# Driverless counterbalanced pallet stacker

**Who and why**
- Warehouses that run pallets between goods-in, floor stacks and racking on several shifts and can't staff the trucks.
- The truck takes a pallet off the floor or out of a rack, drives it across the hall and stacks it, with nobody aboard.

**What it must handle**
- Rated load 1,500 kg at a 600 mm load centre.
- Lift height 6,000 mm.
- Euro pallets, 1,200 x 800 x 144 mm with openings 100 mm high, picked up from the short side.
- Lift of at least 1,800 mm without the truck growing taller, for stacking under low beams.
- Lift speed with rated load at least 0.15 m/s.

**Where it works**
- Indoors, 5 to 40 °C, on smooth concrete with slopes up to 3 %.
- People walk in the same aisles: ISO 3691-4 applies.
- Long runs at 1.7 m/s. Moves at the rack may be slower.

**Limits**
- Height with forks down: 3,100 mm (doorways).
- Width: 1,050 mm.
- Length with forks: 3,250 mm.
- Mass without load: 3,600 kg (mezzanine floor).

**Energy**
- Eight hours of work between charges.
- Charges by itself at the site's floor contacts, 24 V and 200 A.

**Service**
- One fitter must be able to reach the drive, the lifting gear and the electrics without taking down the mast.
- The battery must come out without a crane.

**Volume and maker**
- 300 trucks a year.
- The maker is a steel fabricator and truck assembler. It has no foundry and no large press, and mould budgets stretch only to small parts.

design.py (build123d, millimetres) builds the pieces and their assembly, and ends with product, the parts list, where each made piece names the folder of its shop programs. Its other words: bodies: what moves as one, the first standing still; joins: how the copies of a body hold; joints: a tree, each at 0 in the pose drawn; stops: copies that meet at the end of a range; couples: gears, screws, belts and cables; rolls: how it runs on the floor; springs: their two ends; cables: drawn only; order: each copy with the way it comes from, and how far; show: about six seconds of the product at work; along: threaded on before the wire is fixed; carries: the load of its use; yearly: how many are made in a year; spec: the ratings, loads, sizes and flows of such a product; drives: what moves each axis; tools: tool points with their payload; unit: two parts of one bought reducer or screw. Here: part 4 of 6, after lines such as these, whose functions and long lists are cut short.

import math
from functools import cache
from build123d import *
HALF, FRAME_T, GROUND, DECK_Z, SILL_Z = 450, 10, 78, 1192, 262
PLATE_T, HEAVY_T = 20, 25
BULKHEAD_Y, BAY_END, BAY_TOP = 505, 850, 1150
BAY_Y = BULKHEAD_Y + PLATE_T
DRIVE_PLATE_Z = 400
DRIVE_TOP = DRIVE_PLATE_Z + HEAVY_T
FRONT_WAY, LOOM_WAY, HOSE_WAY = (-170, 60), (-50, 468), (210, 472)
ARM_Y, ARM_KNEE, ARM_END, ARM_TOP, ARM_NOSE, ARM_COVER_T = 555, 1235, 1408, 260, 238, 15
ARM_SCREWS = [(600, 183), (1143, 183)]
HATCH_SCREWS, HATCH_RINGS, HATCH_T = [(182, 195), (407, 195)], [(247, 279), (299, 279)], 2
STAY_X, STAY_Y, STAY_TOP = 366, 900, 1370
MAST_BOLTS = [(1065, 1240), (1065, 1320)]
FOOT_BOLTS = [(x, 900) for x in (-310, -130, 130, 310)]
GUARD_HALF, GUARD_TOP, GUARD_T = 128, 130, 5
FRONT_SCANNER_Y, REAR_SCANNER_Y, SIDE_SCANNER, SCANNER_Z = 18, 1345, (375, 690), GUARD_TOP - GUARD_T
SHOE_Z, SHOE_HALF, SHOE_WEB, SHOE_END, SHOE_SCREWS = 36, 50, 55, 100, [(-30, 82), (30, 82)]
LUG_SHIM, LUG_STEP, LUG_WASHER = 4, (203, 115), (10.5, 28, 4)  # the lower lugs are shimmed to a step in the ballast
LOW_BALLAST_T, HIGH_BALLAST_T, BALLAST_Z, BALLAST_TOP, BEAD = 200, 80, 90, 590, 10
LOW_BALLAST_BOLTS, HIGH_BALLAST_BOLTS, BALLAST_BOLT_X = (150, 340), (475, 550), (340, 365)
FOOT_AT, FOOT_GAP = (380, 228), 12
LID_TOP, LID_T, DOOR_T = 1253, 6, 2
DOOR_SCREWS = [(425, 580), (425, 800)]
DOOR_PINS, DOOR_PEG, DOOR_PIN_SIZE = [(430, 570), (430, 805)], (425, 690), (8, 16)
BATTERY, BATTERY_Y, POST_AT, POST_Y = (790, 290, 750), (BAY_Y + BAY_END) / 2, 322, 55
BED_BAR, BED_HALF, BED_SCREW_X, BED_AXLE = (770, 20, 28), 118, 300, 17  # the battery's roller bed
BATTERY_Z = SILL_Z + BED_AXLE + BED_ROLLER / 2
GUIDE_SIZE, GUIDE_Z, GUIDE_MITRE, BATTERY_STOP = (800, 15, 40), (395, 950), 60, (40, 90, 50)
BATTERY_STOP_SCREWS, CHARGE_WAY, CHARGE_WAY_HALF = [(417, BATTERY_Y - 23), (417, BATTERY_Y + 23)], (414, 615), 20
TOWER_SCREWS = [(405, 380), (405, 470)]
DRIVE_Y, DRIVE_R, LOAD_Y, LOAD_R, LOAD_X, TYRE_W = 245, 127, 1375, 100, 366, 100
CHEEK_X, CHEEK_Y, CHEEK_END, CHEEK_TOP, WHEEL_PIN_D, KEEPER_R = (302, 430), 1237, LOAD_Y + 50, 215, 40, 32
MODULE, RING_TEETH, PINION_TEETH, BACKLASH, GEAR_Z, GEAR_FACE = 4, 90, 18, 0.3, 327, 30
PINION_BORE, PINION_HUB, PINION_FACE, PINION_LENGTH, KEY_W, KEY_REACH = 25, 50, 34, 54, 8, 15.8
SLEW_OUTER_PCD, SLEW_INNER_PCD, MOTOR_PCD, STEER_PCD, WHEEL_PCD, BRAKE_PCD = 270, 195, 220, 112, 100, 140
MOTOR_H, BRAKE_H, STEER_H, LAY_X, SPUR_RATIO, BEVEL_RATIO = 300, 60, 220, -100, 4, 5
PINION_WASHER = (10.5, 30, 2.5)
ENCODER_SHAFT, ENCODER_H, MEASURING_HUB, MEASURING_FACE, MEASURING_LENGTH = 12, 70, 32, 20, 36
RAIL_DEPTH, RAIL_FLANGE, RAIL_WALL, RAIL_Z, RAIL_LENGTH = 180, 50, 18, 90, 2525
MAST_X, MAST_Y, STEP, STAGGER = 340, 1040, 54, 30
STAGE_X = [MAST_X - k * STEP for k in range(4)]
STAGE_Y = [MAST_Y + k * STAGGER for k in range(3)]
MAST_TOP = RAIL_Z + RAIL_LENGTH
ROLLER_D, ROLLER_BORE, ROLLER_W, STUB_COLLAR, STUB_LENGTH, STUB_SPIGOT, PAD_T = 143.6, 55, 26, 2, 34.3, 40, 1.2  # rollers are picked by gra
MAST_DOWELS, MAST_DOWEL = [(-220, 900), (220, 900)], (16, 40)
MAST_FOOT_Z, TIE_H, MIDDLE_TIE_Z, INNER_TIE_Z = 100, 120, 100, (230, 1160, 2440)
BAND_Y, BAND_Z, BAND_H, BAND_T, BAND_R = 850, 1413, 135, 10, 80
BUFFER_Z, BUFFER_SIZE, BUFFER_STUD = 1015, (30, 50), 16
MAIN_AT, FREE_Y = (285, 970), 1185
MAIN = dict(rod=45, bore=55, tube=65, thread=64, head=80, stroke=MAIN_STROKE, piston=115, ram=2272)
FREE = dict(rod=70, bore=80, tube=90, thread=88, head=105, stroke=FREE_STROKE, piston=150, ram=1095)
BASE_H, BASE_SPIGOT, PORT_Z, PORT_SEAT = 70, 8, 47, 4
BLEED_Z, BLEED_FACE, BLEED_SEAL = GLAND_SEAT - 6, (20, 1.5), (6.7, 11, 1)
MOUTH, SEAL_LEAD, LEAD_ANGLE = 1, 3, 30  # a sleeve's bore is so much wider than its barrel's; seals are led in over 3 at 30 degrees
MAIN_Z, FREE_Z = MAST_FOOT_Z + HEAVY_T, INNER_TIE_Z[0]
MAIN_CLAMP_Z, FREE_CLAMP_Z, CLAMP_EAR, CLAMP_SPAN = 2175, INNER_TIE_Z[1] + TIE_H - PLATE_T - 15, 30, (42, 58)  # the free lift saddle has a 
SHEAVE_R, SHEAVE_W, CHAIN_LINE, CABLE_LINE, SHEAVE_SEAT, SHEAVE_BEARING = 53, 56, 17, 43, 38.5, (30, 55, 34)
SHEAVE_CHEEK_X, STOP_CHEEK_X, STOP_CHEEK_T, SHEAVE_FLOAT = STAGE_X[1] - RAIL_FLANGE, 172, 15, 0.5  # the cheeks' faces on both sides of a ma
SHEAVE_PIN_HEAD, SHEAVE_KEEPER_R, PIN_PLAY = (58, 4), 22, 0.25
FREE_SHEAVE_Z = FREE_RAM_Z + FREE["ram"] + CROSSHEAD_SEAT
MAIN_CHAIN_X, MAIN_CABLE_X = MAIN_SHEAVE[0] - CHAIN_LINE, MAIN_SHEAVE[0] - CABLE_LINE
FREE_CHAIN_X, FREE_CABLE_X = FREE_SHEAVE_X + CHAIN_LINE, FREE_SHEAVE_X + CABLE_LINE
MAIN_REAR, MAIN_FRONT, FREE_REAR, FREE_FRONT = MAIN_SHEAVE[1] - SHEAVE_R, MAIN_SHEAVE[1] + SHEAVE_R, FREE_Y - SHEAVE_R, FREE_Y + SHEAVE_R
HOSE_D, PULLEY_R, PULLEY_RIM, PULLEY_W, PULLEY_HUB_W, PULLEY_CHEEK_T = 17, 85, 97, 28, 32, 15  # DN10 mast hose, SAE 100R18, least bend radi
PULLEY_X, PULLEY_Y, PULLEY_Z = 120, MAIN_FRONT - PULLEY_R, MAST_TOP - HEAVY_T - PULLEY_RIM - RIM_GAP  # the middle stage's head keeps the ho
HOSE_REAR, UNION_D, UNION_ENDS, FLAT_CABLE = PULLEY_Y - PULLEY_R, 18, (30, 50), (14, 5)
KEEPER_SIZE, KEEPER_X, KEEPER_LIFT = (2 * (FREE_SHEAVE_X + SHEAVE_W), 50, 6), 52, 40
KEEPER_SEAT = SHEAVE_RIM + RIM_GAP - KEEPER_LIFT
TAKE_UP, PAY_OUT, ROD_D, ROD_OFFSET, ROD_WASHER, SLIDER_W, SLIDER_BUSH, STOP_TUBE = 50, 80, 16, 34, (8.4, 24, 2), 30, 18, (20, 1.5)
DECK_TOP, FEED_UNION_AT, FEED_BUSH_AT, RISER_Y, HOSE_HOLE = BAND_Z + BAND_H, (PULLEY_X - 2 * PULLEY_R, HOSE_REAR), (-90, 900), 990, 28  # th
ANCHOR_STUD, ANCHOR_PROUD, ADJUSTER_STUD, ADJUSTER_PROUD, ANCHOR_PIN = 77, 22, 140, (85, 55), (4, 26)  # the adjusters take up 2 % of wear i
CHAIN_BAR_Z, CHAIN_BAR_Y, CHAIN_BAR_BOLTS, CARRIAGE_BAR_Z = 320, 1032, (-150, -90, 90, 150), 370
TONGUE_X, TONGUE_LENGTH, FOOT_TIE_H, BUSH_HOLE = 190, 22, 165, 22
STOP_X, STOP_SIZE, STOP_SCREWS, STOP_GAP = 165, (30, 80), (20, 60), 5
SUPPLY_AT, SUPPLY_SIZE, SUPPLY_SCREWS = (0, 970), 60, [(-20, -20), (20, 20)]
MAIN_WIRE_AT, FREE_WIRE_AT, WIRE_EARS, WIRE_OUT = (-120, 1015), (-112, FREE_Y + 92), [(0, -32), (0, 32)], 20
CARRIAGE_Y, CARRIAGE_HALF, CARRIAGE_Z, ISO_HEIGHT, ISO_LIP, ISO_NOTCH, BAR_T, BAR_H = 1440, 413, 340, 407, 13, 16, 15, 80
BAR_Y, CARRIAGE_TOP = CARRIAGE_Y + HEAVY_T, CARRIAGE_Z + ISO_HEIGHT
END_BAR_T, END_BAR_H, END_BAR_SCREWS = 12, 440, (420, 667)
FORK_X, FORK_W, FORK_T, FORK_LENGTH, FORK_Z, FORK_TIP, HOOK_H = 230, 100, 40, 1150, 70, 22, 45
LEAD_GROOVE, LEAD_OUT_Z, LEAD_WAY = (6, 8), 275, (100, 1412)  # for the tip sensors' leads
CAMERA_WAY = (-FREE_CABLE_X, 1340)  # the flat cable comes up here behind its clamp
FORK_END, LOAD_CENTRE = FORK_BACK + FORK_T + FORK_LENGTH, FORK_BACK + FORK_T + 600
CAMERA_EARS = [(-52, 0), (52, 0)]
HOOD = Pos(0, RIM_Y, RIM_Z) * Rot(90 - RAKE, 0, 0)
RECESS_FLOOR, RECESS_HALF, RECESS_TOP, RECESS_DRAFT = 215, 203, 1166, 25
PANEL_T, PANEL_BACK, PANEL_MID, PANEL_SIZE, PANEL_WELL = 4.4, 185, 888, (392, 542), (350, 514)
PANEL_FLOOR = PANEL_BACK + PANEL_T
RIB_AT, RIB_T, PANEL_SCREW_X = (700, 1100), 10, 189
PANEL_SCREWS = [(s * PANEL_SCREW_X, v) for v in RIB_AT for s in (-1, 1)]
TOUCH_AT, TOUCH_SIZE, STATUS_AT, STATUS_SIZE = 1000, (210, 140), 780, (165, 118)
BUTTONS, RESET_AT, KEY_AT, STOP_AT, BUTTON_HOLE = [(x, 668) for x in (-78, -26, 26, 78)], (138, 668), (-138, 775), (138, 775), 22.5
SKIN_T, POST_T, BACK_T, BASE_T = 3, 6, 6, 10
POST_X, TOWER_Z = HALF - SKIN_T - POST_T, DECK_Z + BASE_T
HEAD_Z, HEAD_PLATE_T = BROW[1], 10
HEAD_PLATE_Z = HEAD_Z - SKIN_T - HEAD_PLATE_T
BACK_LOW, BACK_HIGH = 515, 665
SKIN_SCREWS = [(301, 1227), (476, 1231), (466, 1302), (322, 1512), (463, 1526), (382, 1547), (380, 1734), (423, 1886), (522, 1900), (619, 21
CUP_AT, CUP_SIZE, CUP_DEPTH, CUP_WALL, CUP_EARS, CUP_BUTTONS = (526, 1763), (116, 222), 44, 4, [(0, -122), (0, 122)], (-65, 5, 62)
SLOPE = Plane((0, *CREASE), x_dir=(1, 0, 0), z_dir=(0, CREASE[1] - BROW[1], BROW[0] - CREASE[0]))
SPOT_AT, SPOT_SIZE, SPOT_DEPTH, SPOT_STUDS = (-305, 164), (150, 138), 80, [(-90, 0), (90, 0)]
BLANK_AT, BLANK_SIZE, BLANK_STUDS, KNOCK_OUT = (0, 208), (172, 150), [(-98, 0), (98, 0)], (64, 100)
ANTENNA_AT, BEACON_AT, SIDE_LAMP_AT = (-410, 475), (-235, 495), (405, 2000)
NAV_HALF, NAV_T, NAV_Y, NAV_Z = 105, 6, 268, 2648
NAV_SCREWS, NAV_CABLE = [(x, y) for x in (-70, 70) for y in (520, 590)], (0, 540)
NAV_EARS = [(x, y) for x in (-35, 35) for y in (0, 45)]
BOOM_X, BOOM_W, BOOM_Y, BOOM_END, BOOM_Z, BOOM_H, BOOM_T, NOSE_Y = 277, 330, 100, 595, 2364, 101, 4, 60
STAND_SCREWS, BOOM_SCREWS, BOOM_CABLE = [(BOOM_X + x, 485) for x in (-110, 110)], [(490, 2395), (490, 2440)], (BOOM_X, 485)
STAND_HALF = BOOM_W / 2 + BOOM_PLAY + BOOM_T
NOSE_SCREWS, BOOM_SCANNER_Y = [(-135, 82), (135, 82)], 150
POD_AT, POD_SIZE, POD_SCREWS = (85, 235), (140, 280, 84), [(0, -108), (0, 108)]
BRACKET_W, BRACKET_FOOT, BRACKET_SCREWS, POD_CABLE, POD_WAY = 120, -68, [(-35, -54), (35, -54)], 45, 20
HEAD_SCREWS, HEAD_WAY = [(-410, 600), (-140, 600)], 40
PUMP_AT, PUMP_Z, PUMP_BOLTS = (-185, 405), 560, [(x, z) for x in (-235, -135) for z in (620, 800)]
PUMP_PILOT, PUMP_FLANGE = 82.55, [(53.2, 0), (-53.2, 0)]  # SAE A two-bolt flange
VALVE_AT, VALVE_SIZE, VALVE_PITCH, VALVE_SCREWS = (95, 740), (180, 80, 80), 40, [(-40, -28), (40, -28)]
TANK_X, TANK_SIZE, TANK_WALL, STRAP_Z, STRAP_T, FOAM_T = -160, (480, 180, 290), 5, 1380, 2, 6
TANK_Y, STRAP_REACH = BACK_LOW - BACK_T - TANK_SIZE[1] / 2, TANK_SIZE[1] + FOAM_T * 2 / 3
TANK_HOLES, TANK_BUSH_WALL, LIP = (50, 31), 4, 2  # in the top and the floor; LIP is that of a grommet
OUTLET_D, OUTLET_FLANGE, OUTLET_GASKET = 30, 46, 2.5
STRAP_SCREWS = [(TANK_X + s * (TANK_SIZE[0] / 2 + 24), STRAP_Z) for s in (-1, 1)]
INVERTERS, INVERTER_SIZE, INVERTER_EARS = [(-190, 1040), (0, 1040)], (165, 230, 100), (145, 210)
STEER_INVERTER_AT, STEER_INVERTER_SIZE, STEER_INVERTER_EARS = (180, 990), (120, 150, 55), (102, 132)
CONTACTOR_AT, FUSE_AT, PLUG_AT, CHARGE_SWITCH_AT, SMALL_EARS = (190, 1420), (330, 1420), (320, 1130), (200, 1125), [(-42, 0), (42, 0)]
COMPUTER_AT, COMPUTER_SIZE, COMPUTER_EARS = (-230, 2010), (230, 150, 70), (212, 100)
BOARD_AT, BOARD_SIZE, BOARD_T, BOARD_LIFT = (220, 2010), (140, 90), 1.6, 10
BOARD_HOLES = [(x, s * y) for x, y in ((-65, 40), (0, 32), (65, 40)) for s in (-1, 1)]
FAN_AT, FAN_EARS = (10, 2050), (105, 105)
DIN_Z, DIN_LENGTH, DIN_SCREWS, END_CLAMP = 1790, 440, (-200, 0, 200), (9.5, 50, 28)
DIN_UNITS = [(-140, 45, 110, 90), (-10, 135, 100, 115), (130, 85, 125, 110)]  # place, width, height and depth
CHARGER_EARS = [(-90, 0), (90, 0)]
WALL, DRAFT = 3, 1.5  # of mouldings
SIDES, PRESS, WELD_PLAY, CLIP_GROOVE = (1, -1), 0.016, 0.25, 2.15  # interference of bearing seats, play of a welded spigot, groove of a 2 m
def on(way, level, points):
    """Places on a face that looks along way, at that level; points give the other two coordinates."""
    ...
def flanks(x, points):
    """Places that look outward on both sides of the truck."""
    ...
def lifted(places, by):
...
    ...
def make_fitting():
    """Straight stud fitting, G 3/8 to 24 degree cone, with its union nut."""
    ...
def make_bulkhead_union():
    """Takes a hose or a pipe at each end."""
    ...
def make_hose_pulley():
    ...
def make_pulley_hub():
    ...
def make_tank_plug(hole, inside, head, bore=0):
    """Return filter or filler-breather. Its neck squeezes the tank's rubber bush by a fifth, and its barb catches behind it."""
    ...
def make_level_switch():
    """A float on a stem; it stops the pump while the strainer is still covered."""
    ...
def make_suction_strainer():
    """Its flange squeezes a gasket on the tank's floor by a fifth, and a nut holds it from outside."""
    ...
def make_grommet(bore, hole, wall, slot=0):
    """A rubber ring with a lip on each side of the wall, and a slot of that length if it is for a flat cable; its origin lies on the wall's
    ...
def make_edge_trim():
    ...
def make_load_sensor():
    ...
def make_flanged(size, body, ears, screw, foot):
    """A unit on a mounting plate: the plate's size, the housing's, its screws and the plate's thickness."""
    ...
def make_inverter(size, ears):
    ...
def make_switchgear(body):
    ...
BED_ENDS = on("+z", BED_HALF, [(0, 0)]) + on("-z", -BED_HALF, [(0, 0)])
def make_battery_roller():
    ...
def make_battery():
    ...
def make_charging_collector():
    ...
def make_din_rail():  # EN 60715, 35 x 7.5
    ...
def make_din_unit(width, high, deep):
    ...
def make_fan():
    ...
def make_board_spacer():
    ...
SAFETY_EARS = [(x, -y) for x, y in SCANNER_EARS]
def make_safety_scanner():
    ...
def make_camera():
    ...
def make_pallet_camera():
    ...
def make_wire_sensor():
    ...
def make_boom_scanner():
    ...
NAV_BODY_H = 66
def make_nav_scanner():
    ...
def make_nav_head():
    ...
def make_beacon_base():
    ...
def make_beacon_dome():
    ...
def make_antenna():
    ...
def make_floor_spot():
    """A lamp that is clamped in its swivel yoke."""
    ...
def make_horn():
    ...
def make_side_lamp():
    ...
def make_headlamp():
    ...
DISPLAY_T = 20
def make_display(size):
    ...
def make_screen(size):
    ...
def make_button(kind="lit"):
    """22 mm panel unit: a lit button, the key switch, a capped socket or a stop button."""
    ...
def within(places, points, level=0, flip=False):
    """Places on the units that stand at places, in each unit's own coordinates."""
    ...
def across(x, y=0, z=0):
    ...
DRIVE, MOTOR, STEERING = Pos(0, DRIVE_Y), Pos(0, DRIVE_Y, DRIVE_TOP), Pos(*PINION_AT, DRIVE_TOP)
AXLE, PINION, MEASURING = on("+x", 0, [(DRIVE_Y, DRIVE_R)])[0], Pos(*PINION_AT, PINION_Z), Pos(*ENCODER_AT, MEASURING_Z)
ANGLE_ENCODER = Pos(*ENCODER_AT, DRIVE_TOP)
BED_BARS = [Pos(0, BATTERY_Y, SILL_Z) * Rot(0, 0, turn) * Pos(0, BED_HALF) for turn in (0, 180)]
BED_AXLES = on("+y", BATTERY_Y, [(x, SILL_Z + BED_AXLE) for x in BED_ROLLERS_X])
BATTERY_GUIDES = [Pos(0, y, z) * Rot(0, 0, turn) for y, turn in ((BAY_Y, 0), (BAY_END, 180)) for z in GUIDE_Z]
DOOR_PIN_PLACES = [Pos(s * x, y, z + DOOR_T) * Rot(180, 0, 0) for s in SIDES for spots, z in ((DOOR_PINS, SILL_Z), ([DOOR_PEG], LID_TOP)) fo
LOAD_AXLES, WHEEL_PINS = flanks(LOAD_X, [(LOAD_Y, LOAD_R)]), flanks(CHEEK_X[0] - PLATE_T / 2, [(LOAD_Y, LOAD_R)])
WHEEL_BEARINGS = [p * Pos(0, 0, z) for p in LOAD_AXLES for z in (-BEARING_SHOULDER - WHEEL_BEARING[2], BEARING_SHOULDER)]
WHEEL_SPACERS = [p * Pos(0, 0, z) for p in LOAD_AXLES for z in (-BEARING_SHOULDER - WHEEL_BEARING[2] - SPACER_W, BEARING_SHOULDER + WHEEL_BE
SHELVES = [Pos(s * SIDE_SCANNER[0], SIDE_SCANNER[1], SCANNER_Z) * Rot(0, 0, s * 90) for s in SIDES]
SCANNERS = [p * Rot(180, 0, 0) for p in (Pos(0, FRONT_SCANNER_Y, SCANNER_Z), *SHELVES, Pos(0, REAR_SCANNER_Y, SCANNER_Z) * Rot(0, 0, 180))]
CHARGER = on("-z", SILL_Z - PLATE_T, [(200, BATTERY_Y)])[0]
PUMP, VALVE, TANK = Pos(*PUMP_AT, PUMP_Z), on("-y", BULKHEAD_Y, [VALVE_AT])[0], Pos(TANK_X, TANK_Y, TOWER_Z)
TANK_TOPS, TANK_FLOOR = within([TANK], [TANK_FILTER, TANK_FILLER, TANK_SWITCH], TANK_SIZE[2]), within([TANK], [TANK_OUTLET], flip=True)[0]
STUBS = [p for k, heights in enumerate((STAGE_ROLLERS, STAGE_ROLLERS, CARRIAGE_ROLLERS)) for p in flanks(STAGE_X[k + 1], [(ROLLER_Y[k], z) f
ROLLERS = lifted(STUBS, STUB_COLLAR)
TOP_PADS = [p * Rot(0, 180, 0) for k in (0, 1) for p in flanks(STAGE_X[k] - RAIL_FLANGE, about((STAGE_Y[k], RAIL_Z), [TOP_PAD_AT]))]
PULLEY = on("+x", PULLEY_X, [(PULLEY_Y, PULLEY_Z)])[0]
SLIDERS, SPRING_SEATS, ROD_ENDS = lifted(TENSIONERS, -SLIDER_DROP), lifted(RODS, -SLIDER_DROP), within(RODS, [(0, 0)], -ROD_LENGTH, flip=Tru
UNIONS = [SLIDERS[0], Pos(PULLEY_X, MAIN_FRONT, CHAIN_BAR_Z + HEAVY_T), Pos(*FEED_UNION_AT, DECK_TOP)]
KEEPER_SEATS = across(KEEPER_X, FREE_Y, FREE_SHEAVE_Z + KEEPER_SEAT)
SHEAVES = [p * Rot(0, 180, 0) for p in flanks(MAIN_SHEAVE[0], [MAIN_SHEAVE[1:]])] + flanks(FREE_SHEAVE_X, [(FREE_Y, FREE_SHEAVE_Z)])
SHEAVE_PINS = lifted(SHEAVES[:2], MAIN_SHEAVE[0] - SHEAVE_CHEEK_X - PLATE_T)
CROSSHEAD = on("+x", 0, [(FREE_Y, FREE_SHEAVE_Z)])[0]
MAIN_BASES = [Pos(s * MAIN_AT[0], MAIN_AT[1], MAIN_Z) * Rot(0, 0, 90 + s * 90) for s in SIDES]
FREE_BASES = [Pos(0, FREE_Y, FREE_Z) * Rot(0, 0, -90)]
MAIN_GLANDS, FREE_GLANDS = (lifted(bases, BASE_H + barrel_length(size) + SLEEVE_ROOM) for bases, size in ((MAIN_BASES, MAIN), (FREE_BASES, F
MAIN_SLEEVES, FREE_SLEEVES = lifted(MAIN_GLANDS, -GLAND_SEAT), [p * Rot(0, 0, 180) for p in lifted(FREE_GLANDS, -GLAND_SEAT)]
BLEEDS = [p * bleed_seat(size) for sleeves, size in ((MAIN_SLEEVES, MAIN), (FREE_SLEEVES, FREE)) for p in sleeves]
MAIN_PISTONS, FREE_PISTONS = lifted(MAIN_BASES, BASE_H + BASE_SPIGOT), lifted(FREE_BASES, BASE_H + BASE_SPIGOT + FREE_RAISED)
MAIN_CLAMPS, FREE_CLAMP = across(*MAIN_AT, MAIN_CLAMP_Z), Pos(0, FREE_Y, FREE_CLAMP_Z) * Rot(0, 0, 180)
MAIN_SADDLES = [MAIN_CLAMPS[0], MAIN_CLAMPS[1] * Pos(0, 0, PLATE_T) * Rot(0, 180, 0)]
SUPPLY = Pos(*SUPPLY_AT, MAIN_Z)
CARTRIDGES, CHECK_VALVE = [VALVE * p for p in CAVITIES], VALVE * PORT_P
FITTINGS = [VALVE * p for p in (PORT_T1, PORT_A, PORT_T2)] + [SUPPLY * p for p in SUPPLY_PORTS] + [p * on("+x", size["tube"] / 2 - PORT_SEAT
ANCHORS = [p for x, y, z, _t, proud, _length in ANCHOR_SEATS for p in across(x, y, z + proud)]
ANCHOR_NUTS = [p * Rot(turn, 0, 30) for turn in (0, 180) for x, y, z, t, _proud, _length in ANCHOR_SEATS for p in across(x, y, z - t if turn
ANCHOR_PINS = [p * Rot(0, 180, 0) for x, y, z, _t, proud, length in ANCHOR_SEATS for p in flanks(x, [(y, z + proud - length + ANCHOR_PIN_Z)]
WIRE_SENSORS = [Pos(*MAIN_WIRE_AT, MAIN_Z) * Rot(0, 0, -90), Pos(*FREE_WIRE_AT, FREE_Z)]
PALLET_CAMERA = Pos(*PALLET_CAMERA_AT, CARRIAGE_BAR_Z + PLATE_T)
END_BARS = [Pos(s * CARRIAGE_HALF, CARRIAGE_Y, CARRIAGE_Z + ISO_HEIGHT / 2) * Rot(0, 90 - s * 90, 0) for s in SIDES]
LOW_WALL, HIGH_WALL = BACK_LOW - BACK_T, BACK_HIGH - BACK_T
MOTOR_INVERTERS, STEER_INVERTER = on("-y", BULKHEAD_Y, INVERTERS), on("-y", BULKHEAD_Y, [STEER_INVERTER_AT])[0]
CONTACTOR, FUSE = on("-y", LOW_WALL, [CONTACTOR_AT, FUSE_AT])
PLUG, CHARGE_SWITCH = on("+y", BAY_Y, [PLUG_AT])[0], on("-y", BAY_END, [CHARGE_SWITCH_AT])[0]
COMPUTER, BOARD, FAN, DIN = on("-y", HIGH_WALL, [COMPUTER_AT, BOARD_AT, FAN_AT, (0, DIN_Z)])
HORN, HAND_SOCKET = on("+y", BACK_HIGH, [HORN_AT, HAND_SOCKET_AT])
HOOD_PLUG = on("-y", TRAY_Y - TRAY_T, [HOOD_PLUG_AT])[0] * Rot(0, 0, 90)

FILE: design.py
CUPS = flanks(POST_X + POST_T, [CUP_AT])
SPOT, BLANK = (SLOPE.location * Pos(*at, -SKIN_T) for at in (SPOT_AT, BLANK_AT))
STUDS = [p * Pos(*at, SKIN_T) * Rot(180, 0, 0) for p, ats in ((SPOT, SPOT_STUDS), (BLANK, BLANK_STUDS)) for at in ats]
PANEL = HOOD * Pos(0, 0, PANEL_FLOOR)
TOUCH, STATUS = PANEL * Pos(0, TOUCH_AT), PANEL * Pos(0, STATUS_AT)
STOP_BUTTONS = within([PANEL], [STOP_AT]) + within(CUPS, [(0, CUP_BUTTONS[0])], -CUP_DEPTH)
AMBER_BUTTONS = within([PANEL], BUTTONS[:2]) + within(CUPS, [(0, CUP_BUTTONS[1])], -CUP_DEPTH)
BLUE_BUTTONS = within([PANEL], BUTTONS[3:]) + within(CUPS, [(0, CUP_BUTTONS[2])], -CUP_DEPTH)
GREEN_BUTTON, RESET_BUTTON, KEY_SWITCH = within([PANEL], [BUTTONS[2], RESET_AT, KEY_AT])
PANEL_UNITS = [STOP_BUTTONS[0], *AMBER_BUTTONS[:2], BLUE_BUTTONS[0], GREEN_BUTTON, RESET_BUTTON, KEY_SWITCH]
CUP_UNITS = [p for k in (0, 1) for p in (STOP_BUTTONS[1 + k], AMBER_BUTTONS[2 + k], BLUE_BUTTONS[1 + k])]
BOOM, NAV = Pos(BOOM_X, 0, BOOM_Z), Pos(0, NAV_Y, NAV_Z)
POD, BOOM_NUTS = BOOM * Pos(*POD_AT), [Pos(BOOM_X, 0) * p * Rot(180, 0, 0) for p in flanks(BOOM_W / 2 - BOOM_T, BOOM_SCREWS)]
CAMERAS = [FRONT_CAMERA, POD * POD_CAMERA]
BEACON = Pos(*BEACON_AT, HEAD_Z)

MAST_WASHERS = flanks(STAY_X + PLATE_T, MAST_BOLTS)
SCREWS = {  # class 8.8 or better; all but the doors' and the bleed screws get thread locker, as do the pistons' studs and the glands
    "Ballast bolt": ("ISO4017 M20x45", on("+y", BAY_Y, BALLAST_BOLTS)),
    "Ballast screw": ("ISO10642 M12x30", flanks(HALF, HATCH_RINGS)),
    "Skirt screw": ("ISO4762 M10x40", lifted(LUG_WASHERS, LUG_WASHER[2])),
    "Hatch screw": ("ISO7380 M6x10", flanks(HALF + HATCH_T, HATCH_SCREWS)),
    "Arm screw": ("ISO10642 M10x25", flanks(HALF + ARM_COVER_T, ARM_SCREWS)),
    "Keeper screw": ("ISO4762 M8x20", within(WHEEL_PINS, [(0, KEEPER_R)], -WHEEL_PIN_HEAD[1], flip=True)),
    "Wheel bolt": ("ISO4017 M12x30", within([AXLE], circle_of(WHEEL_PCD, 5), 10)),
    "Ring gear screw": ("ISO4762 M10x70", within([DRIVE], circle_of(SLEW_INNER_PCD, 6, 30), SLEW_Z + 27)),
    "Slewing screw": ("ISO4762 M10x45", within([MOTOR], circle_of(SLEW_OUTER_PCD, 8, 22.5))),
    "Motor screw": ("ISO4762 M10x35", within([MOTOR], circle_of(MOTOR_PCD, 4, 45), 15)),
    "Brake screw": ("ISO4762 M6x70", within([MOTOR], circle_of(BRAKE_PCD, 3, 90), MOTOR_H + BRAKE_H)),
    "Encoder screw": ("ISO4762 M4x10", within([MOTOR], paired([(38, 0)]), MOTOR_H + BRAKE_H + 3)),
    "Steering screw": ("ISO4762 M8x25", on("+z", DRIVE_TOP + 12, STEER_SCREWS)),
    "Pinion set screw": ("ISO4026 M8x12", [PINION * on("-x", -PINION_BORE / 2 - 11.99, [(0, PINION_LENGTH - 10)])[0]]),
    "Pinion end screw": ("ISO4762 M10x20", within([PINION], [(0, 0)], -PINION_WASHER[2], flip=True)),
    "Pump screw": ("ISO4762 M10x35", within([PUMP], PUMP_FLANGE, -15, flip=True)),
    "Pump motor screw": ("ISO4762 M10x35", on("+y", BAY_Y, PUMP_BOLTS)),
    "Valve screw": ("ISO4762 M8x90", within([VALVE], VALVE_SCREWS, VALVE_DEPTH)),
    "Inverter screw": ("ISO4762 M6x25", on("-y", BULKHEAD_Y - 12, INVERTER_SCREWS)),
    "Plug screw": ("ISO4762 M6x12", within([PLUG, CHARGE_SWITCH], SMALL_EARS, 4)),
    "Scanner screw": ("ISO4762 M5x12", within(SCANNERS[:1], SAFETY_EARS, 6)),
    "Side scanner screw": ("ISO4762 M5x16", within(SCANNERS[1:], SAFETY_EARS, 6)),
    "Charger screw": ("ISO4762 M8x20", within([CHARGER], [(b, a) for a, b in CHARGER_EARS], 6)),
    "Shoe screw": ("ISO4762 M8x16", within(SHELVES, SHOE_SCREWS, -GUARD_T, flip=True)),
    "Battery stop screw": ("ISO4762 M10x70", on("+z", SILL_Z + BATTERY_STOP[2], paired(BATTERY_STOP_SCREWS))),
    "Roller bar screw": ("ISO4762 M8x35", on("-z", SILL_Z - PLATE_T, BED_SCREWS)),
    "Roller screw": ("ISO4762 M8x35", [p * end for end in lifted(BED_ENDS, BED_BAR[1]) for p in BED_AXLES]),
    "Door screw": ("ISO7380 M6x8", on("+z", LID_TOP + DOOR_T, paired(DOOR_SCREWS))),
    "Mast bolt": ("ISO4017 M20x45", lifted(MAST_WASHERS, 3)),
    "Mast foot bolt": ("ISO4017 M20x45", on("-z", MAST_FOOT_Z - PLATE_T, FOOT_BOLTS)),
    "Base screw": ("ISO4762 M12x45", within(MAIN_BASES + FREE_BASES, [(0, 0)], -HEAVY_T, flip=True)),
    "Ram screw": ("ISO4762 M12x45", across(*MAIN_AT, MAST_TOP + 2.5)),
    "Crosshead screw": ("ISO4762 M12x60", [Pos(0, FREE_Y, FREE_SHEAVE_Z + CROSSHEAD_D / 2 - 12)]),
    "Chain keeper screw": ("ISO4762 M8x60", lifted(KEEPER_SEATS, KEEPER_LIFT + KEEPER_SIZE[2])),
    "Sheave pin screw": ("ISO7380 M6x16", within(SHEAVE_PINS, [(0, SHEAVE_KEEPER_R)], -SHEAVE_PIN_HEAD[1], flip=True)),
    "Bleed screw": ("ISO4762 M6x10", lifted(BLEEDS, BLEED_SEAL[2])),
    "Rod screw": ("ISO4762 M8x40", lifted(RODS[:2], HEAVY_T) + lifted(RODS[2:], PLATE_T)),
    "Rod end screw": ("ISO4762 M8x16", lifted(ROD_ENDS, ROD_WASHER[2])),
    "Pulley screw": ("ISO4762 M12x35", within([PULLEY], [(0, 0)], -PULLEY_HUB_W / 2 - PULLEY_CHEEK_T, flip=True)),
    "Clamp screw": ("ISO4762 M8x45", [p * q for p, span in zip((*MAIN_CLAMPS, FREE_CLAMP), (CLAMP_SPAN[0], *CLAMP_SPAN)) for q in on("-y", -CLAMP_EAR, paired([(span, PLATE_T / 2)]))]),
    "Chain bar screw": ("ISO4762 M12x65", on("-y", CHAIN_BAR_Y, [(x, CHAIN_BAR_Z + HEAVY_T / 2) for x in CHAIN_BAR_BOLTS])),
    "Stop screw": ("ISO4762 M10x40", on("+y", STAGE_Y[2] + HEAVY_T, paired([(STOP_X, INNER_TIE_Z[2] + z) for z in STOP_SCREWS]))),
    "Supply screw": ("ISO4762 M6x70", within([SUPPLY], SUPPLY_SCREWS, SUPPLY_SIZE)),
    "Sensor screw": ("ISO4762 M5x16", within(WIRE_SENSORS, WIRE_EARS, 4)),
    "Camera screw": ("ISO4762 M4x8", within([*CAMERAS, PALLET_CAMERA], CAMERA_EARS, 3)),
    "End bar screw": ("ISO10642 M8x25", flanks(CARRIAGE_HALF + END_BAR_T, [(CARRIAGE_Y + HEAVY_T / 2, z) for z in END_BAR_SCREWS])),
    "Tip screw": ("ISO4026 M4x5", on("+z", FORK_Z + FORK_T - 0.05, paired([(FORK_X, TIP_SCREW_Y)]))),
    "Tower screw": ("ISO4762 M12x30", on("+z", TOWER_Z, paired(TOWER_SCREWS))),
    "Strap screw": ("ISO7380 M6x8", on("-y", LOW_WALL - STRAP_T, STRAP_SCREWS)),
    "Switchgear screw": ("ISO7380 M6x10", within([CONTACTOR, FUSE], SMALL_EARS, 4)),
    "Horn screw": ("ISO7380 M6x10", within([HORN], SMALL_EARS, 4)),
    "Tray screw": ("ISO4762 M5x12", TRAY_SEATS),
    "Hood plug screw": ("ISO4762 M4x8", within([HOOD_PLUG], SMALL_EARS, 4)),
    "Computer screw": ("ISO4762 M5x10", within([COMPUTER], corners(COMPUTER_EARS), 4)),
    "Rail screw": ("ISO7380 M5x6", on("-y", HIGH_WALL - 1, DIN_HOLES)),
    "Fan screw": ("ISO4762 M4x30", within([FAN], corners(FAN_EARS), 25)),
    "Board screw": ("ISO4762 M3x6", within([BOARD], BOARD_HOLES, BOARD_LIFT + BOARD_T)),
    "Side lamp screw": ("ISO4762 M4x12", on("-y", HIGH_WALL, SIDE_LAMP_SCREWS)),
    "Cup screw": ("ISO4762 M4x8", within(CUPS, CUP_EARS, CUP_EAR_Z, flip=True)),
    "Skin screw": ("ISO7380 M6x10", flanks(HALF, SKIN_SCREWS)),
    "Spot screw": ("ISO4762 M4x10", within([SPOT], paired([(30, 0)]), -SPOT_DEPTH - WALL, flip=True)),
    "Head screw": ("ISO7380 M6x10", on("+z", HEAD_Z, HEAD_SCREWS)),
    "Stand screw": ("ISO4762 M8x16", on("+z", HEAD_Z + BOOM_T, STAND_SCREWS)),
    "Boom screw": ("ISO7380 M6x12", [Pos(BOOM_X, 0) * p for p in flanks(STAND_HALF, BOOM_SCREWS)]),
    "Boom scanner screw": ("ISO4762 M4x10", within([BOOM], paired([(10, BOOM_SCANNER_Y)]), flip=True)),
    "Bracket screw": ("ISO4762 M4x8", within([POD], BRACKET_SCREWS, -BOOM_T, flip=True)),
    "Pod screw": ("ISO4762 M4x8", within([POD], POD_SCREWS, -WALL, flip=True)),
    "Nav foot screw": ("ISO4762 M8x20", on("+z", HEAD_Z + NAV_T, NAV_SCREWS)),
    "Nav screw": ("ISO4762 M5x12", within([NAV], NAV_EARS, -NAV_T, flip=True)),
    "Display screw": ("ISO4762 M4x10", within([PANEL], display_screws(TOUCH_AT, TOUCH_SIZE) + display_screws(STATUS_AT, STATUS_SIZE), -PANEL_T, flip=True)),
    "Panel screw": ("ISO7380 M5x16", within([HOOD], PANEL_SCREWS, RECESS_FLOOR + PANEL_T)),
    "Hood screw": ("ISO7380 M6x20", lifted(CAP_SCREWS, SLEEVE_LENGTH)),
}

GROMMETS = {  # kind; bore, hole, wall and slot; places
    "Cable bush": ("split rubber clamp bush for flat cable", (FLAT_CABLE[1] - 0.5, BUSH_HOLE, HEAVY_T, FLAT_CABLE[0]), [Pos(*FEED_BUSH_AT, DECK_TOP), Pos(-MAIN_CABLE_X, MAIN_FRONT, CHAIN_BAR_Z + HEAVY_T), *SLIDERS[1:]]),
    "Carriage bush": ("split rubber clamp bush for flat cable", (FLAT_CABLE[1] - 0.5, BUSH_HOLE, PLATE_T, FLAT_CABLE[0]), [Pos(-FREE_CABLE_X, FREE_FRONT, CARRIAGE_BAR_Z + PLATE_T)]),
    "Hose grommet": ("split rubber grommet", (HOSE_D + 3, HOSE_HOLE, HEAVY_T), lifted(TENSIONERS[:1], HEAVY_T)),
    "Deck grommet": ("rubber grommet", (16, BUSH_HOLE, HEAVY_T), lifted(TENSIONERS[1:2], HEAVY_T)),
    "Tie grommet": ("rubber grommet", (19, 25, HEAVY_T), on("+y", STAGE_Y[2], [(-FREE_CABLE_X, FREE_Z + PORT_Z)])),
    "Floor grommet": ("rubber grommet", (38, 46, HEAVY_T), [Pos(*FRONT_WAY, DRIVE_TOP)]),
    "Head grommet": ("rubber grommet", (33, HEAD_WAY, HEAD_PLATE_T), on("+z", HEAD_PLATE_Z + HEAD_PLATE_T, [NAV_CABLE, BOOM_CABLE])),
    "Boom grommet": ("rubber grommet", (33, HEAD_WAY, BOOM_T), [Pos(*BOOM_CABLE, BOOM_Z) * Rot(180, 0, 0)]),
    "Pod grommet": ("rubber grommet", (15, POD_WAY, BOOM_T), within([POD], [(0, POD_CABLE)], flip=True)),
    "Tank bush": ("oil-proof tank bush", (TANK_HOLES[0] - 2 * TANK_BUSH_WALL, TANK_HOLES[0], TANK_WALL), TANK_TOPS),
    "Lead grommet": ("rubber grommet", (16, BUSH_HOLE, PLATE_T), on("+z", CARRIAGE_BAR_Z + PLATE_T, [*paired([LEAD_WAY]), CAMERA_WAY]) + lifted(TENSIONERS[2:], PLATE_T)),
}


def make_tapping_screw():
    with BuildPart() as screw:
        turned([(0, -16), (0.4, -16), (1.95, -13), (1.95, 0), (3.7, 0), (3.7, 1.8), (2.5, 3.1), (0, 3.1)])
    return screw.part


def copies(piece, places):
    return [place * piece for place in places]


def grommets(name):
    return copies(make_grommet(*GROMMETS[name][1]), GROMMETS[name][2])


def screws(name):
    return copies(make_screw(SCREWS[name][0]), SCREWS[name][1])


if __name__ == "__main__":
    assembly = Compound(children=[
        Pos(0, BULKHEAD_Y) * make_bulkhead(),  # Bulkhead-1
        Pos(0, 0, DRIVE_PLATE_Z) * make_drive_plate(),  # Drive plate-1
        Pos(0, 0, SILL_Z - PLATE_T) * make_battery_floor(),  # Battery floor-1
        Pos(0, BAY_END) * make_rear_wall(),  # Rear wall-1
        Pos(0, 0, MAST_FOOT_Z - PLATE_T) * make_mast_bed(),  # Mast bed-1
        *copies(make_mast_stay(), across(STAY_X + PLATE_T / 2)),  # Mast stay
        make_side_frame(),  # Right side frame-1
        make_side_frame(-1),  # Left side frame-1
        make_skirt(),  # Skirt-1
        make_scanner_guard(),  # Scanner guard-1
        *copies(make_skirt_lug(), SKIRT_LUGS),  # Skirt lug
        *copies(make_ring(*LUG_WASHER[:2], LUG_SHIM), LUG_SHIMS),  # Skirt shim
        *copies(make_ring(*LUG_WASHER), LUG_WASHERS),  # Skirt washer
        make_battery_lid(),  # Battery lid-1
        *copies(make_battery_guide(), BATTERY_GUIDES),  # Battery guide
        *copies(make_wheel_wall(), across(LOAD_X, CHEEK_Y)),  # Wheel wall
        *copies(make_wheel_cheek(), across(CHEEK_X[0]) + across(CHEEK_X[1])),  # Wheel cheek
        *copies(make_wheel_roof(), across(LOAD_X, 0, CHEEK_TOP)),  # Wheel roof
        *copies(make_toe_guard(), across(HALF + ARM_COVER_T / 2)),  # Toe guard
        *copies(make_scanner_shelf(), SHELVES),  # Scanner shelf
        Pos(0, REAR_SCANNER_Y, SCANNER_Z) * make_rear_shelf(),  # Rear shelf-1
        *copies(make_scanner_shoe(), SHELVES),  # Scanner shoe
        *copies(make_tower_lug(), across(TOWER_SCREWS[0][0], 0, DECK_Z - PLATE_T)),  # Tower lug
        make_low_ballast(),  # Right low ballast-1
        make_low_ballast(-1),  # Left low ballast-1
        *copies(make_high_ballast(), across(BALLAST_BOLT_X[1])),  # High ballast
        *copies(make_levelling_foot(), across(*FOOT_AT, FOOT_GAP)),  # Anti-tip foot
        *copies(make_nut(20, 18), across(*FOOT_AT, BALLAST_Z - 18)),  # Foot nut
        *copies(make_side_hatch(), across(HALF + HATCH_T / 2)),  # Side hatch
        Pos(HALF, 0) * make_arm_cover(),  # Right arm cover-1
        Pos(-HALF, 0) * make_arm_cover(-1),  # Left arm cover-1
        make_side_door(),  # Right door-1
        make_side_door(-1),  # Left door-1

        *copies(make_pin(*DOOR_PIN_SIZE), DOOR_PIN_PLACES),  # Door pin
        *copies(make_roller_bar(), BED_BARS),  # Roller bar
        *copies(make_battery_roller(), BED_AXLES),  # Battery roller
        Pos(0, BATTERY_Y, BATTERY_Z) * make_battery(),  # Battery-1
        *copies(make_battery_stop(), across(BATTERY_STOP_SCREWS[0][0], BATTERY_Y, SILL_Z)),  # Battery stop
        *copies(make_load_wheel(), LOAD_AXLES),  # Load wheel
        *copies(make_race(WHEEL_BEARING, True), WHEEL_BEARINGS),  # Wheel bearing outer
        *copies(make_race(WHEEL_BEARING, False), WHEEL_BEARINGS),  # Wheel bearing inner
        *copies(make_wheel_spacer(), WHEEL_SPACERS),  # Wheel spacer
        *copies(make_distance_tube(), lifted(LOAD_AXLES, -BEARING_SHOULDER)),  # Distance tube
        *copies(make_wheel_pin(), WHEEL_PINS),  # Wheel pin
        DRIVE * make_gearbox(),  # Gearbox-1
        DRIVE * make_gearbox_input(),  # Gearbox input-1
        Pos(LAY_X, DRIVE_Y) * make_lay_shaft(),  # Lay shaft-1
        AXLE * make_wheel_hub(),  # Wheel hub-1
        AXLE * make_drive_wheel(),  # Drive wheel-1
        Pos(0, DRIVE_Y, GEAR_Z) * make_ring_gear(),  # Ring gear-1
        Pos(0, DRIVE_Y, SLEW_Z) * make_slewing_ring(False),  # Slewing inner-1
        Pos(0, DRIVE_Y, SLEW_Z) * make_slewing_ring(True),  # Slewing outer-1
        MOTOR * make_traction_motor(),  # Traction motor-1
        MOTOR * Pos(0, 0, 50) * make_ring(111, 176, 200),  # Traction stator-1
        *copies(make_ring(30.05, 62, 16), [MOTOR * Pos(0, 0, z) for z in (2, MOTOR_H - 18)]),  # Motor bearing
        MOTOR * make_traction_rotor(),  # Traction rotor-1
        MOTOR * Pos(0, 0, MOTOR_H) * make_brake(),  # Brake-1
        MOTOR * Pos(0, 0, MOTOR_H + BRAKE_H) * make_encoder(),  # Encoder-1
        STEERING * make_steering_motor(),  # Steering motor-1
        STEERING * Pos(0, 0, STEER_H) * make_pin(58, 30),  # Steering sensor-1
        PINION * make_steering_shaft(),  # Steering shaft-1
        PINION * make_steering_pinion(),  # Steering pinion-1
        PINION * Pos(0, 0, -PINION_WASHER[2]) * make_ring(*PINION_WASHER),  # Pinion washer-1
        ANGLE_ENCODER * make_angle_encoder(),  # Angle encoder-1
        MEASURING * make_encoder_shaft(),  # Encoder shaft-1
        MEASURING * make_measuring_pinion(),  # Measuring pinion-1
        MEASURING * on("+x", 0, [(0, (MEASURING_FACE + MEASURING_LENGTH) / 2)])[0] * make_spring_pin(4, MEASURING_HUB),  # Pinion pin-1
        PUMP * make_pump_motor(),  # Pump motor-1
        PUMP * make_gear_pump(),  # Gear pump-1
        VALVE * make_valve_block(),  # Valve block-1
        CARTRIDGES[0] * make_cartridge("screw"),  # Relief valve-1
        CARTRIDGES[1] * make_cartridge("coil"),  # Lowering valve-1
        CARTRIDGES[2] * make_cartridge("coil"),  # Holding valve-1
        CARTRIDGES[3] * make_cartridge("knob"),  # Emergency valve-1
        *copies(make_o_ring(*MOUTH_RING), lifted(CARTRIDGES, -0.4 * MOUTH_RING[1])),  # Mouth O-ring
        *copies(make_o_ring(*NOSE_RING), lifted(CARTRIDGES, -NOSE_RING_Z)),  # Nose O-ring
        CHECK_VALVE * make_fitting(),  # Check valve-1
        VALVE * SENSOR_PORT * make_load_sensor(),  # Load sensor-1
        *copies(make_fitting(), FITTINGS),  # Fitting
        TANK * make_oil_tank(),  # Oil tank-1
        TANK_TOPS[0] * make_tank_plug(TANK_HOLES[0], 255, (70, 45)),  # Return filter-1
        TANK_TOPS[1] * make_tank_plug(TANK_HOLES[0], 40, (64, 36), 6),  # Filler breather-1
        TANK_TOPS[2] * make_level_switch(),  # Level switch-1
        TANK_FLOOR * make_suction_strainer(),  # Suction strainer-1
        TANK_FLOOR * Pos(0, 0, -TANK_WALL - OUTLET_GASKET) * make_ring(OUTLET_D, OUTLET_FLANGE, OUTLET_GASKET),  # Outlet gasket-1
        TANK_FLOOR * make_nut(OUTLET_D, 8),  # Outlet nut-1
        Pos(TANK_X, LOW_WALL, STRAP_Z) * make_tank_strap(),  # Tank strap-1
        Pos(TANK_X, LOW_WALL - STRAP_REACH, STRAP_Z) * make_foam_strip(),  # Foam strip-1
        Pos(MAST_X, MAST_Y, RAIL_Z) * make_rail(1, True),  # Right outer rail-1
        Pos(-MAST_X, MAST_Y, RAIL_Z) * make_rail(-1, True),  # Left outer rail-1
        *copies(make_rail(1), [Pos(STAGE_X[k], STAGE_Y[k], RAIL_Z) for k in (1, 2)]),  # Right stage rail
        *copies(make_rail(-1), [Pos(-STAGE_X[k], STAGE_Y[k], RAIL_Z) for k in (1, 2)]),  # Left stage rail
        Pos(0, 0, MAST_FOOT_Z) * make_mast_foot(),  # Mast foot-1
        *copies(make_pin(*MAST_DOWEL), on("+z", MAST_FOOT_Z - PLATE_T + 2, MAST_DOWELS)),  # Mast dowel
        Pos(0, 0, BAND_Z) * make_mast_band(),  # Mast band-1
        Pos(0, 0, DECK_TOP - HEAVY_T) * make_anchor_plate(),  # Anchor plate-1
        *copies(make_mast_gusset(), across(MAST_X + FRAME_T / 2)),  # Mast gusset
        MAST_HEAD * make_mast_head(),  # Mast head-1
        *copies(make_buffer(), on("+y", MAST_Y + RAIL_DEPTH, paired([(MAST_X - RAIL_WALL / 2, BUFFER_Z)]))),  # Mast buffer
        *copies(make_mast_pad(), across(MAST_X + HEAVY_T / 2)),  # Mast pad
        *copies(make_main_saddle(), MAIN_SADDLES),  # Main saddle
        *copies(make_clamp_cap(MAIN, CLAMP_SPAN[0]), MAIN_CLAMPS),  # Main clamp
        Pos(0, STAGE_Y[1], MIDDLE_TIE_Z) * make_tie(1),  # Middle tie-1
        Pos(0, 0, MAST_TOP - HEAVY_T) * make_middle_head(),  # Middle head-1
        *copies(make_sheave_cheek(), across(SHEAVE_CHEEK_X + PLATE_T / 2)),  # Sheave cheek
        *copies(make_stop_cheek(), across(STOP_CHEEK_X - STOP_CHEEK_T / 2)),  # Stop cheek
        *copies(make_sheave_pin(), SHEAVE_PINS),  # Sheave pin
        *copies(make_sheave_spacer(SHORT_SPACER), lifted(SHEAVES[:2], BEARING_INSET - SHORT_SPACER)),  # Short spacer
        *copies(make_sheave_spacer(LONG_SPACER), lifted(SHEAVES[:2], SHEAVE_SEAT)),  # Long spacer
        Pos(PULLEY_SEAT, PULLEY_Y, PULLEY_Z) * make_pulley_cheek(),  # Pulley cheek-1
        PULLEY * make_pulley_hub(),  # Pulley hub-1
        PULLEY * make_hose_pulley(),  # Hose pulley-1
        *copies(make_bulkhead_union(), UNIONS),  # Hose union
        *copies(make_nut(UNION_D, 6), lifted(UNIONS, -HEAVY_T - 6)),  # Union nut
        *copies(make_guide_rod(), RODS),  # Guide rod
        *copies(make_ring(*ROD_WASHER), ROD_ENDS),  # Rod washer
        SLIDERS[0] * make_slider(UNION_D + 0.5),  # Hose slider-1
        *copies(make_slider(BUSH_HOLE), SLIDERS[1:]),  # Cable slider
        *copies(make_ring(ROD_D + 0.08, SLIDER_BUSH + 0.04, HEAVY_T), lifted(SPRING_SEATS, -HEAVY_T)),  # Slider bush
        *copies(make_stop_tube(), SPRING_SEATS),  # Stop tube
        *copies(make_tensioner_spring(), SPRING_SEATS),  # Tensioner spring
        Pos(0, STAGE_Y[2], FREE_Z) * make_inner_foot_tie(),  # Inner foot tie-1
        *copies(make_tie(2), [Pos(0, STAGE_Y[2], z) for z in INNER_TIE_Z[1:]]),  # Inner tie
        Pos(0, 0, FREE_Z - HEAVY_T) * make_cylinder_seat(),  # Cylinder seat-1
        *copies(make_seat_gusset(), across(68, 0, FREE_Z)),  # Seat gusset
        Pos(0, 0, FREE_CLAMP_Z) * make_free_saddle(),  # Free lift saddle-1
        FREE_CLAMP * make_clamp_cap(FREE, CLAMP_SPAN[1]),  # Free lift clamp-1
        Pos(0, 0, CHAIN_BAR_Z) * make_chain_bar(),  # Chain bar-1
        *copies(make_carriage_stop(), across(STOP_X, STAGE_Y[2], INNER_TIE_Z[2])),  # Carriage stop
        *copies(make_roller_stub(), STUBS),  # Roller stub
        *copies(make_race((ROLLER_BORE, ROLLER_D, ROLLER_W), False), ROLLERS),  # Guide roller inner
        *copies(make_race((ROLLER_BORE, ROLLER_D, ROLLER_W), True), ROLLERS),  # Guide roller
        *copies(make_circlip(52, 63, 2), lifted(STUBS, ROLLER_END)),  # Roller circlip
        *copies(make_side_pad(), lifted(STUBS, STUB_LENGTH)),  # Side pad
        *copies(make_ring(28, PAD_D - 0.2, PAD_SHIM), lifted(STUBS, STUB_LENGTH - PAD_SEAT - PAD_SHIM)),  # Pad shim
        *copies(make_top_pad(), TOP_PADS),  # Top pad
        *copies(make_sheave(), SHEAVES),  # Sheave
        *copies(make_race(SHEAVE_BEARING, False), lifted(SHEAVES, BEARING_INSET)),  # Sheave bearing inner
        *copies(make_race(SHEAVE_BEARING, True), lifted(SHEAVES, BEARING_INSET)),  # Sheave bearing outer
        *copies(make_circlip(28.6, 36, 1.5), lifted(SHEAVES[2:], SHEAVE_SEAT + 0.05)),  # Sheave circlip
        *copies(make_circlip(47, 58, 2), lifted(SHEAVES, BEARING_INSET - 2.05)),  # Bore circlip
        *copies(make_cylinder_base(MAIN), MAIN_BASES),  # Main base
        *copies(make_barrel(MAIN), lifted(MAIN_BASES, BASE_H)),  # Main barrel
        *copies(make_head_sleeve(MAIN), MAIN_SLEEVES),  # Main sleeve
        *copies(make_gland(MAIN), MAIN_GLANDS),  # Main gland
        *copies(make_o_ring(MAIN["bore"] + MOUTH - 4, 2.5), lifted(MAIN_GLANDS, O_RING_Z + O_RING_W / 2)),  # Main O-ring
        *copies(make_ring(MAIN["rod"] - 1, MAIN["rod"] + 8, SEAL_W - 0.3), lifted(MAIN_GLANDS, SEAL_Z)),  # Main rod seal
        *copies(make_ring(MAIN["rod"] - 1, MAIN["rod"] + 8, WIPER_W - 0.3), lifted(MAIN_GLANDS, WIPER_Z)),  # Main wiper
        *copies(make_guide_ring(MAIN["rod"] + 2 * GUIDE_PLAY), lifted(MAIN_GLANDS, ROD_GUIDE_Z)),  # Main rod guide
        *copies(make_piston(MAIN), MAIN_PISTONS),  # Main piston
        *copies(make_guide_ring(MAIN["bore"] - 2 * (GUIDE_PLAY + GUIDE_T)), lifted(MAIN_PISTONS, PISTON_GUIDE_Z)),  # Main piston guide
        *copies(make_ram(MAIN), lifted(MAIN_PISTONS, MAIN["piston"])),  # Main ram
        *copies(make_cylinder_base(FREE), FREE_BASES),  # Free lift base
        *copies(make_barrel(FREE), lifted(FREE_BASES, BASE_H)),  # Free lift barrel
        *copies(make_head_sleeve(FREE), FREE_SLEEVES),  # Free lift sleeve
        *copies(make_gland(FREE), FREE_GLANDS),  # Free lift gland
        *copies(make_o_ring(FREE["bore"] + MOUTH - 4, 2.5), lifted(FREE_GLANDS, O_RING_Z + O_RING_W / 2)),  # Free lift O-ring
        *copies(make_ring(FREE["rod"] - 1, FREE["rod"] + 8, SEAL_W - 0.3), lifted(FREE_GLANDS, SEAL_Z)),  # Free lift rod seal
        *copies(make_ring(FREE["rod"] - 1, FREE["rod"] + 8, WIPER_W - 0.3), lifted(FREE_GLANDS, WIPER_Z)),  # Free lift wiper
        *copies(make_guide_ring(FREE["rod"] + 2 * GUIDE_PLAY), lifted(FREE_GLANDS, ROD_GUIDE_Z)),  # Free lift rod guide
        *copies(make_piston(FREE), FREE_PISTONS),  # Free lift piston
        *copies(make_guide_ring(FREE["bore"] - 2 * (GUIDE_PLAY + GUIDE_T)), lifted(FREE_PISTONS, PISTON_GUIDE_Z)),  # Free lift piston guide
        *copies(make_ram(FREE), lifted(FREE_PISTONS, FREE["piston"])),  # Free lift ram
        *copies(make_ring(*BLEED_SEAL), BLEEDS),  # Bleed seal
        CROSSHEAD * make_crosshead(),  # Crosshead-1
        *copies(make_ring(8.4, 16, KEEPER_LIFT), KEEPER_SEATS),  # Keeper spacer
        Pos(0, FREE_Y, FREE_SHEAVE_Z + KEEPER_SEAT + KEEPER_LIFT) * make_chain_keeper(),  # Chain keeper-1
        SUPPLY * make_supply_block(),  # Supply block-1
        *copies(make_chain_anchor(ADJUSTER_STUD), ANCHORS[:2] + ANCHORS[4:6]),  # Chain adjuster
        *copies(make_chain_anchor(ANCHOR_STUD), ANCHORS[2:4] + ANCHORS[6:]),  # Chain anchor
        *copies(make_spring_pin(*ANCHOR_PIN), ANCHOR_PINS),  # Anchor pin
        *copies(make_nut(16, 14.8), ANCHOR_NUTS),  # Anchor nut
        *copies(make_wire_sensor(), WIRE_SENSORS),  # Height sensor
        *copies(make_roller_plate(), across(STAGE_X[3] - HEAVY_T / 2)),  # Roller plate
        Pos(0, 0, CARRIAGE_BAR_Z) * make_carriage_bar(),  # Carriage bar-1
        Pos(0, CARRIAGE_Y) * make_carriage_plate(),  # Carriage plate-1
        Pos(0, BAR_Y, CARRIAGE_TOP - BAR_H) * make_fork_bar(True),  # Upper fork bar-1
        Pos(0, BAR_Y, CARRIAGE_Z) * make_fork_bar(False),  # Lower fork bar-1
        *copies(make_end_bar(), END_BARS),  # End bar
        *copies(make_fork(), across(FORK_X)),  # Fork
        *copies(make_lock_pin(), across(FORK_X, LOCK_Y, CARRIAGE_TOP + HOOK_H)),  # Lock pin
        *copies(make_pin(11.9, 62), on("+y", FORK_END - 65, paired([(FORK_X, TIP_Z)]))),  # Tip sensor
        PALLET_CAMERA * make_pallet_camera(),  # Pallet camera-1
        Pos(0, 0, DECK_Z) * make_tower_base(),  # Tower base-1
        *copies(make_tower_post(), across(POST_X + POST_T / 2)),  # Tower post
        make_tower_back(),  # Tower back-1
        *copies(make_panel_rib(), [HOOD * Pos(0, v) for v in RIB_AT]),  # Panel rib
        make_loom_tray(),  # Loom tray-1
        HOOD_PLUG * make_flanged((100, 30), (70, 84, 36), SMALL_EARS, 4, 4),  # Hood plug-1
        HORN * make_horn(),  # Horn-1
        HAND_SOCKET * make_button("socket"),  # Hand control socket-1
        Pos(0, 0, HEAD_PLATE_Z) * make_head_plate(),  # Head plate-1
        *copies(make_tower_side(), across(HALF - SKIN_T / 2)),  # Tower side
        make_head_cover(),  # Head cover-1
        *copies(make_pin(4, 12), STUDS),  # Cover stud
        *copies(make_nut(4, 3.2), lifted(STUDS, 2 * SKIN_T)),  # Stud nut
        BLANK * make_blanking_plate(),  # Blanking plate-1
        SPOT * make_spot_housing(),  # Spot housing-1
        SPOT * Pos(0, 0, -SPOT_DEPTH) * make_floor_spot(),  # Floor spot-1
        *copies(make_button_cup(), CUPS),  # Button cup
        *copies(make_side_lamp(), on("+y", BACK_HIGH, paired([SIDE_LAMP_AT]))),  # Side lamp
        Pos(*ANTENNA_AT, HEAD_Z) * make_antenna(),  # Antenna-1
        BEACON * make_beacon_base(),  # Beacon base-1
        BEACON * Pos(0, 0, 20) * make_beacon_dome(),  # Beacon dome-1
        Pos(0, 0, HEAD_Z) * make_nav_foot(),  # Nav foot-1
        *copies(make_nav_side(), across(NAV_HALF - NAV_T / 2)),  # Nav side
        make_nav_front(),  # Nav front-1
        Pos(0, 0, NAV_Z - NAV_T) * make_nav_shelf(),  # Nav shelf-1
        NAV * make_nav_scanner(),  # Navigation scanner-1
        NAV * Pos(0, 0, NAV_BODY_H) * make_nav_head(),  # Navigation head-1
        *copies(make_camera(), CAMERAS),  # Obstacle camera
        Pos(BOOM_X, 0) * make_boom_stand(),  # Boom stand-1
        BOOM * make_boom_floor(),  # Boom floor-1
        BOOM * make_boom_cover(),  # Boom cover-1
        *copies(make_clinch_nut(), BOOM_NUTS),  # Boom nut
        BOOM * Pos(0, BOOM_END) * make_boom_end(),  # Boom end-1
        BOOM * make_boom_nose(),  # Boom nose-1
        *copies(make_tapping_screw(), within([BOOM], NOSE_SCREWS, flip=True)),  # Nose screw
        BOOM * Pos(0, BOOM_SCANNER_Y, BOOM_T) * make_boom_scanner(),  # Boom scanner-1
        POD * make_camera_bracket(),  # Camera bracket-1
        POD * make_camera_pod(),  # Camera pod-1
        HOOD * make_hood(),  # Hood-1
        *copies(make_hood_hook(), [HOOD * p for p in across(PANEL_SCREW_X)]),  # Hood hook
        CAPS[0] * make_lamp_corner(),  # Right lamp corner-1
        CAPS[1] * make_lamp_corner(-1),  # Left lamp corner-1
        *copies(make_headlamp(), HEADLAMPS),  # Headlamp
        *copies(make_screw_sleeve(), CAP_SCREWS),  # Screw sleeve
        *copies(make_ring(21, 37, 3), MAST_WASHERS),  # Mast washer
        *copies(make_ring(22, 50, STAY_X - MAST_X - HEAVY_T), flanks(MAST_X + HEAVY_T, MAST_BOLTS)),  # Mast shim
        *copies(make_ring(13, 24, 2.5), across(*MAIN_AT, MAST_TOP)),  # Ram washer
        HOOD * make_control_panel(),  # Control panel-1

        TOUCH * make_display(TOUCH_SIZE),  # Touch display-1
        TOUCH * Pos(0, 0, DISPLAY_T - 3) * make_screen(TOUCH_SIZE),  # Touch screen-1
        STATUS * make_display(STATUS_SIZE),  # Status display-1
        STATUS * Pos(0, 0, DISPLAY_T - 3) * make_screen(STATUS_SIZE),  # Status screen-1
        *copies(make_button("stop"), STOP_BUTTONS),  # Stop button
        *copies(make_button(), AMBER_BUTTONS),  # Amber button
        *copies(make_button(), BLUE_BUTTONS),  # Blue button
        GREEN_BUTTON * make_button(),  # Green button-1
        RESET_BUTTON * make_button(),  # Reset button-1
        KEY_SWITCH * make_button("key"),  # Key switch-1
        *copies(make_nut(22, 6), lifted(PANEL_UNITS, -PANEL_T - 6) + lifted(CUP_UNITS, -CUP_WALL - 6) + lifted([HAND_SOCKET], -BACK_T - 6)),  # Button nut
        *copies(make_safety_scanner(), SCANNERS),  # Safety scanner
        CHARGER * make_charging_collector(),  # Charging collector-1
        MOTOR_INVERTERS[0] * make_inverter(INVERTER_SIZE, INVERTER_EARS),  # Pump inverter-1
        MOTOR_INVERTERS[1] * make_inverter(INVERTER_SIZE, INVERTER_EARS),  # Traction inverter-1
        STEER_INVERTER * make_inverter(STEER_INVERTER_SIZE, STEER_INVERTER_EARS),  # Steering inverter-1
        CONTACTOR * make_switchgear((62, 90, 70)),  # Contactor-1
        CHARGE_SWITCH * make_switchgear((62, 90, 70)),  # Charge contactor-1
        FUSE * make_switchgear((50, 120, 36)),  # Main fuse-1
        PLUG * make_switchgear((64, 84, 36)),  # Battery plug-1
        COMPUTER * make_flanged(COMPUTER_SIZE, (190, 150, 70), corners(COMPUTER_EARS), 5, 4),  # Computer-1
        DIN * make_din_rail(),  # Mounting rail-1
        DIN * Pos(DIN_UNITS[0][0], 0) * make_din_unit(*DIN_UNITS[0][1:]),  # Network switch-1
        DIN * Pos(DIN_UNITS[1][0], 0) * make_din_unit(*DIN_UNITS[1][1:]),  # Safety controller-1
        DIN * Pos(DIN_UNITS[2][0], 0) * make_din_unit(*DIN_UNITS[2][1:]),  # Converter-1
        *copies(make_din_unit(*END_CLAMP), within([DIN], [(x + s * (width + END_CLAMP[0]) / 2, 0) for x, width, _high, _deep in DIN_UNITS for s in SIDES])),  # End clamp
        FAN * make_fan(),  # Fan-1
        *copies(make_board_spacer(), within([BOARD], BOARD_HOLES)),  # Board spacer
        BOARD * Pos(0, 0, BOARD_LIFT) * make_output_board(),  # Output board-1
        Pos(0, BULKHEAD_Y) * make_edge_trim(),  # Edge trim-1
        *grommets("Cable bush"),  # Cable bush
        *grommets("Carriage bush"),  # Carriage bush
        *grommets("Hose grommet"),  # Hose grommet
        *grommets("Deck grommet"),  # Deck grommet
        *grommets("Tie grommet"),  # Tie grommet
        *grommets("Floor grommet"),  # Floor grommet
        *grommets("Head grommet"),  # Head grommet
        *grommets("Boom grommet"),  # Boom grommet
        *grommets("Pod grommet"),  # Pod grommet
        *grommets("Tank bush"),  # Tank bush
        *grommets("Lead grommet"),  # Lead grommet
        *screws("Ballast bolt"),  # Ballast bolt
        *screws("Ballast screw"),  # Ballast screw
        *screws("Skirt screw"),  # Skirt screw
        *screws("Hatch screw"),  # Hatch screw
        *screws("Arm screw"),  # Arm screw
        *screws("Keeper screw"),  # Keeper screw
        *screws("Wheel bolt"),  # Wheel bolt
        *screws("Ring gear screw"),  # Ring gear screw
        *screws("Slewing screw"),  # Slewing screw
        *screws("Motor screw"),  # Motor screw
        *screws("Brake screw"),  # Brake screw
        *screws("Encoder screw"),  # Encoder screw
        *screws("Steering screw"),  # Steering screw
        *screws("Pinion set screw"),  # Pinion set screw
        *screws("Pinion end screw"),  # Pinion end screw
        *screws("Pump screw"),  # Pump screw
        *screws("Pump motor screw"),  # Pump motor screw
        *screws("Valve screw"),  # Valve screw
        *screws("Inverter screw"),  # Inverter screw
        *screws("Plug screw"),  # Plug screw
        *screws("Scanner screw"),  # Scanner screw
        *screws("Side scanner screw"),  # Side scanner screw
        *screws("Charger screw"),  # Charger screw
        *screws("Shoe screw"),  # Shoe screw
        *screws("Battery stop screw"),  # Battery stop screw
        *screws("Roller bar screw"),  # Roller bar screw
        *screws("Roller screw"),  # Roller screw
        *screws("Door screw"),  # Door screw
        *screws("Mast bolt"),  # Mast bolt
        *screws("Mast foot bolt"),  # Mast foot bolt
        *screws("Base screw"),  # Base screw
        *screws("Ram screw"),  # Ram screw
        *screws("Crosshead screw"),  # Crosshead screw
        *screws("Chain keeper screw"),  # Chain keeper screw
        *screws("Sheave pin screw"),  # Sheave pin screw
        *screws("Bleed screw"),  # Bleed screw
        *screws("Rod screw"),  # Rod screw
        *screws("Rod end screw"),  # Rod end screw
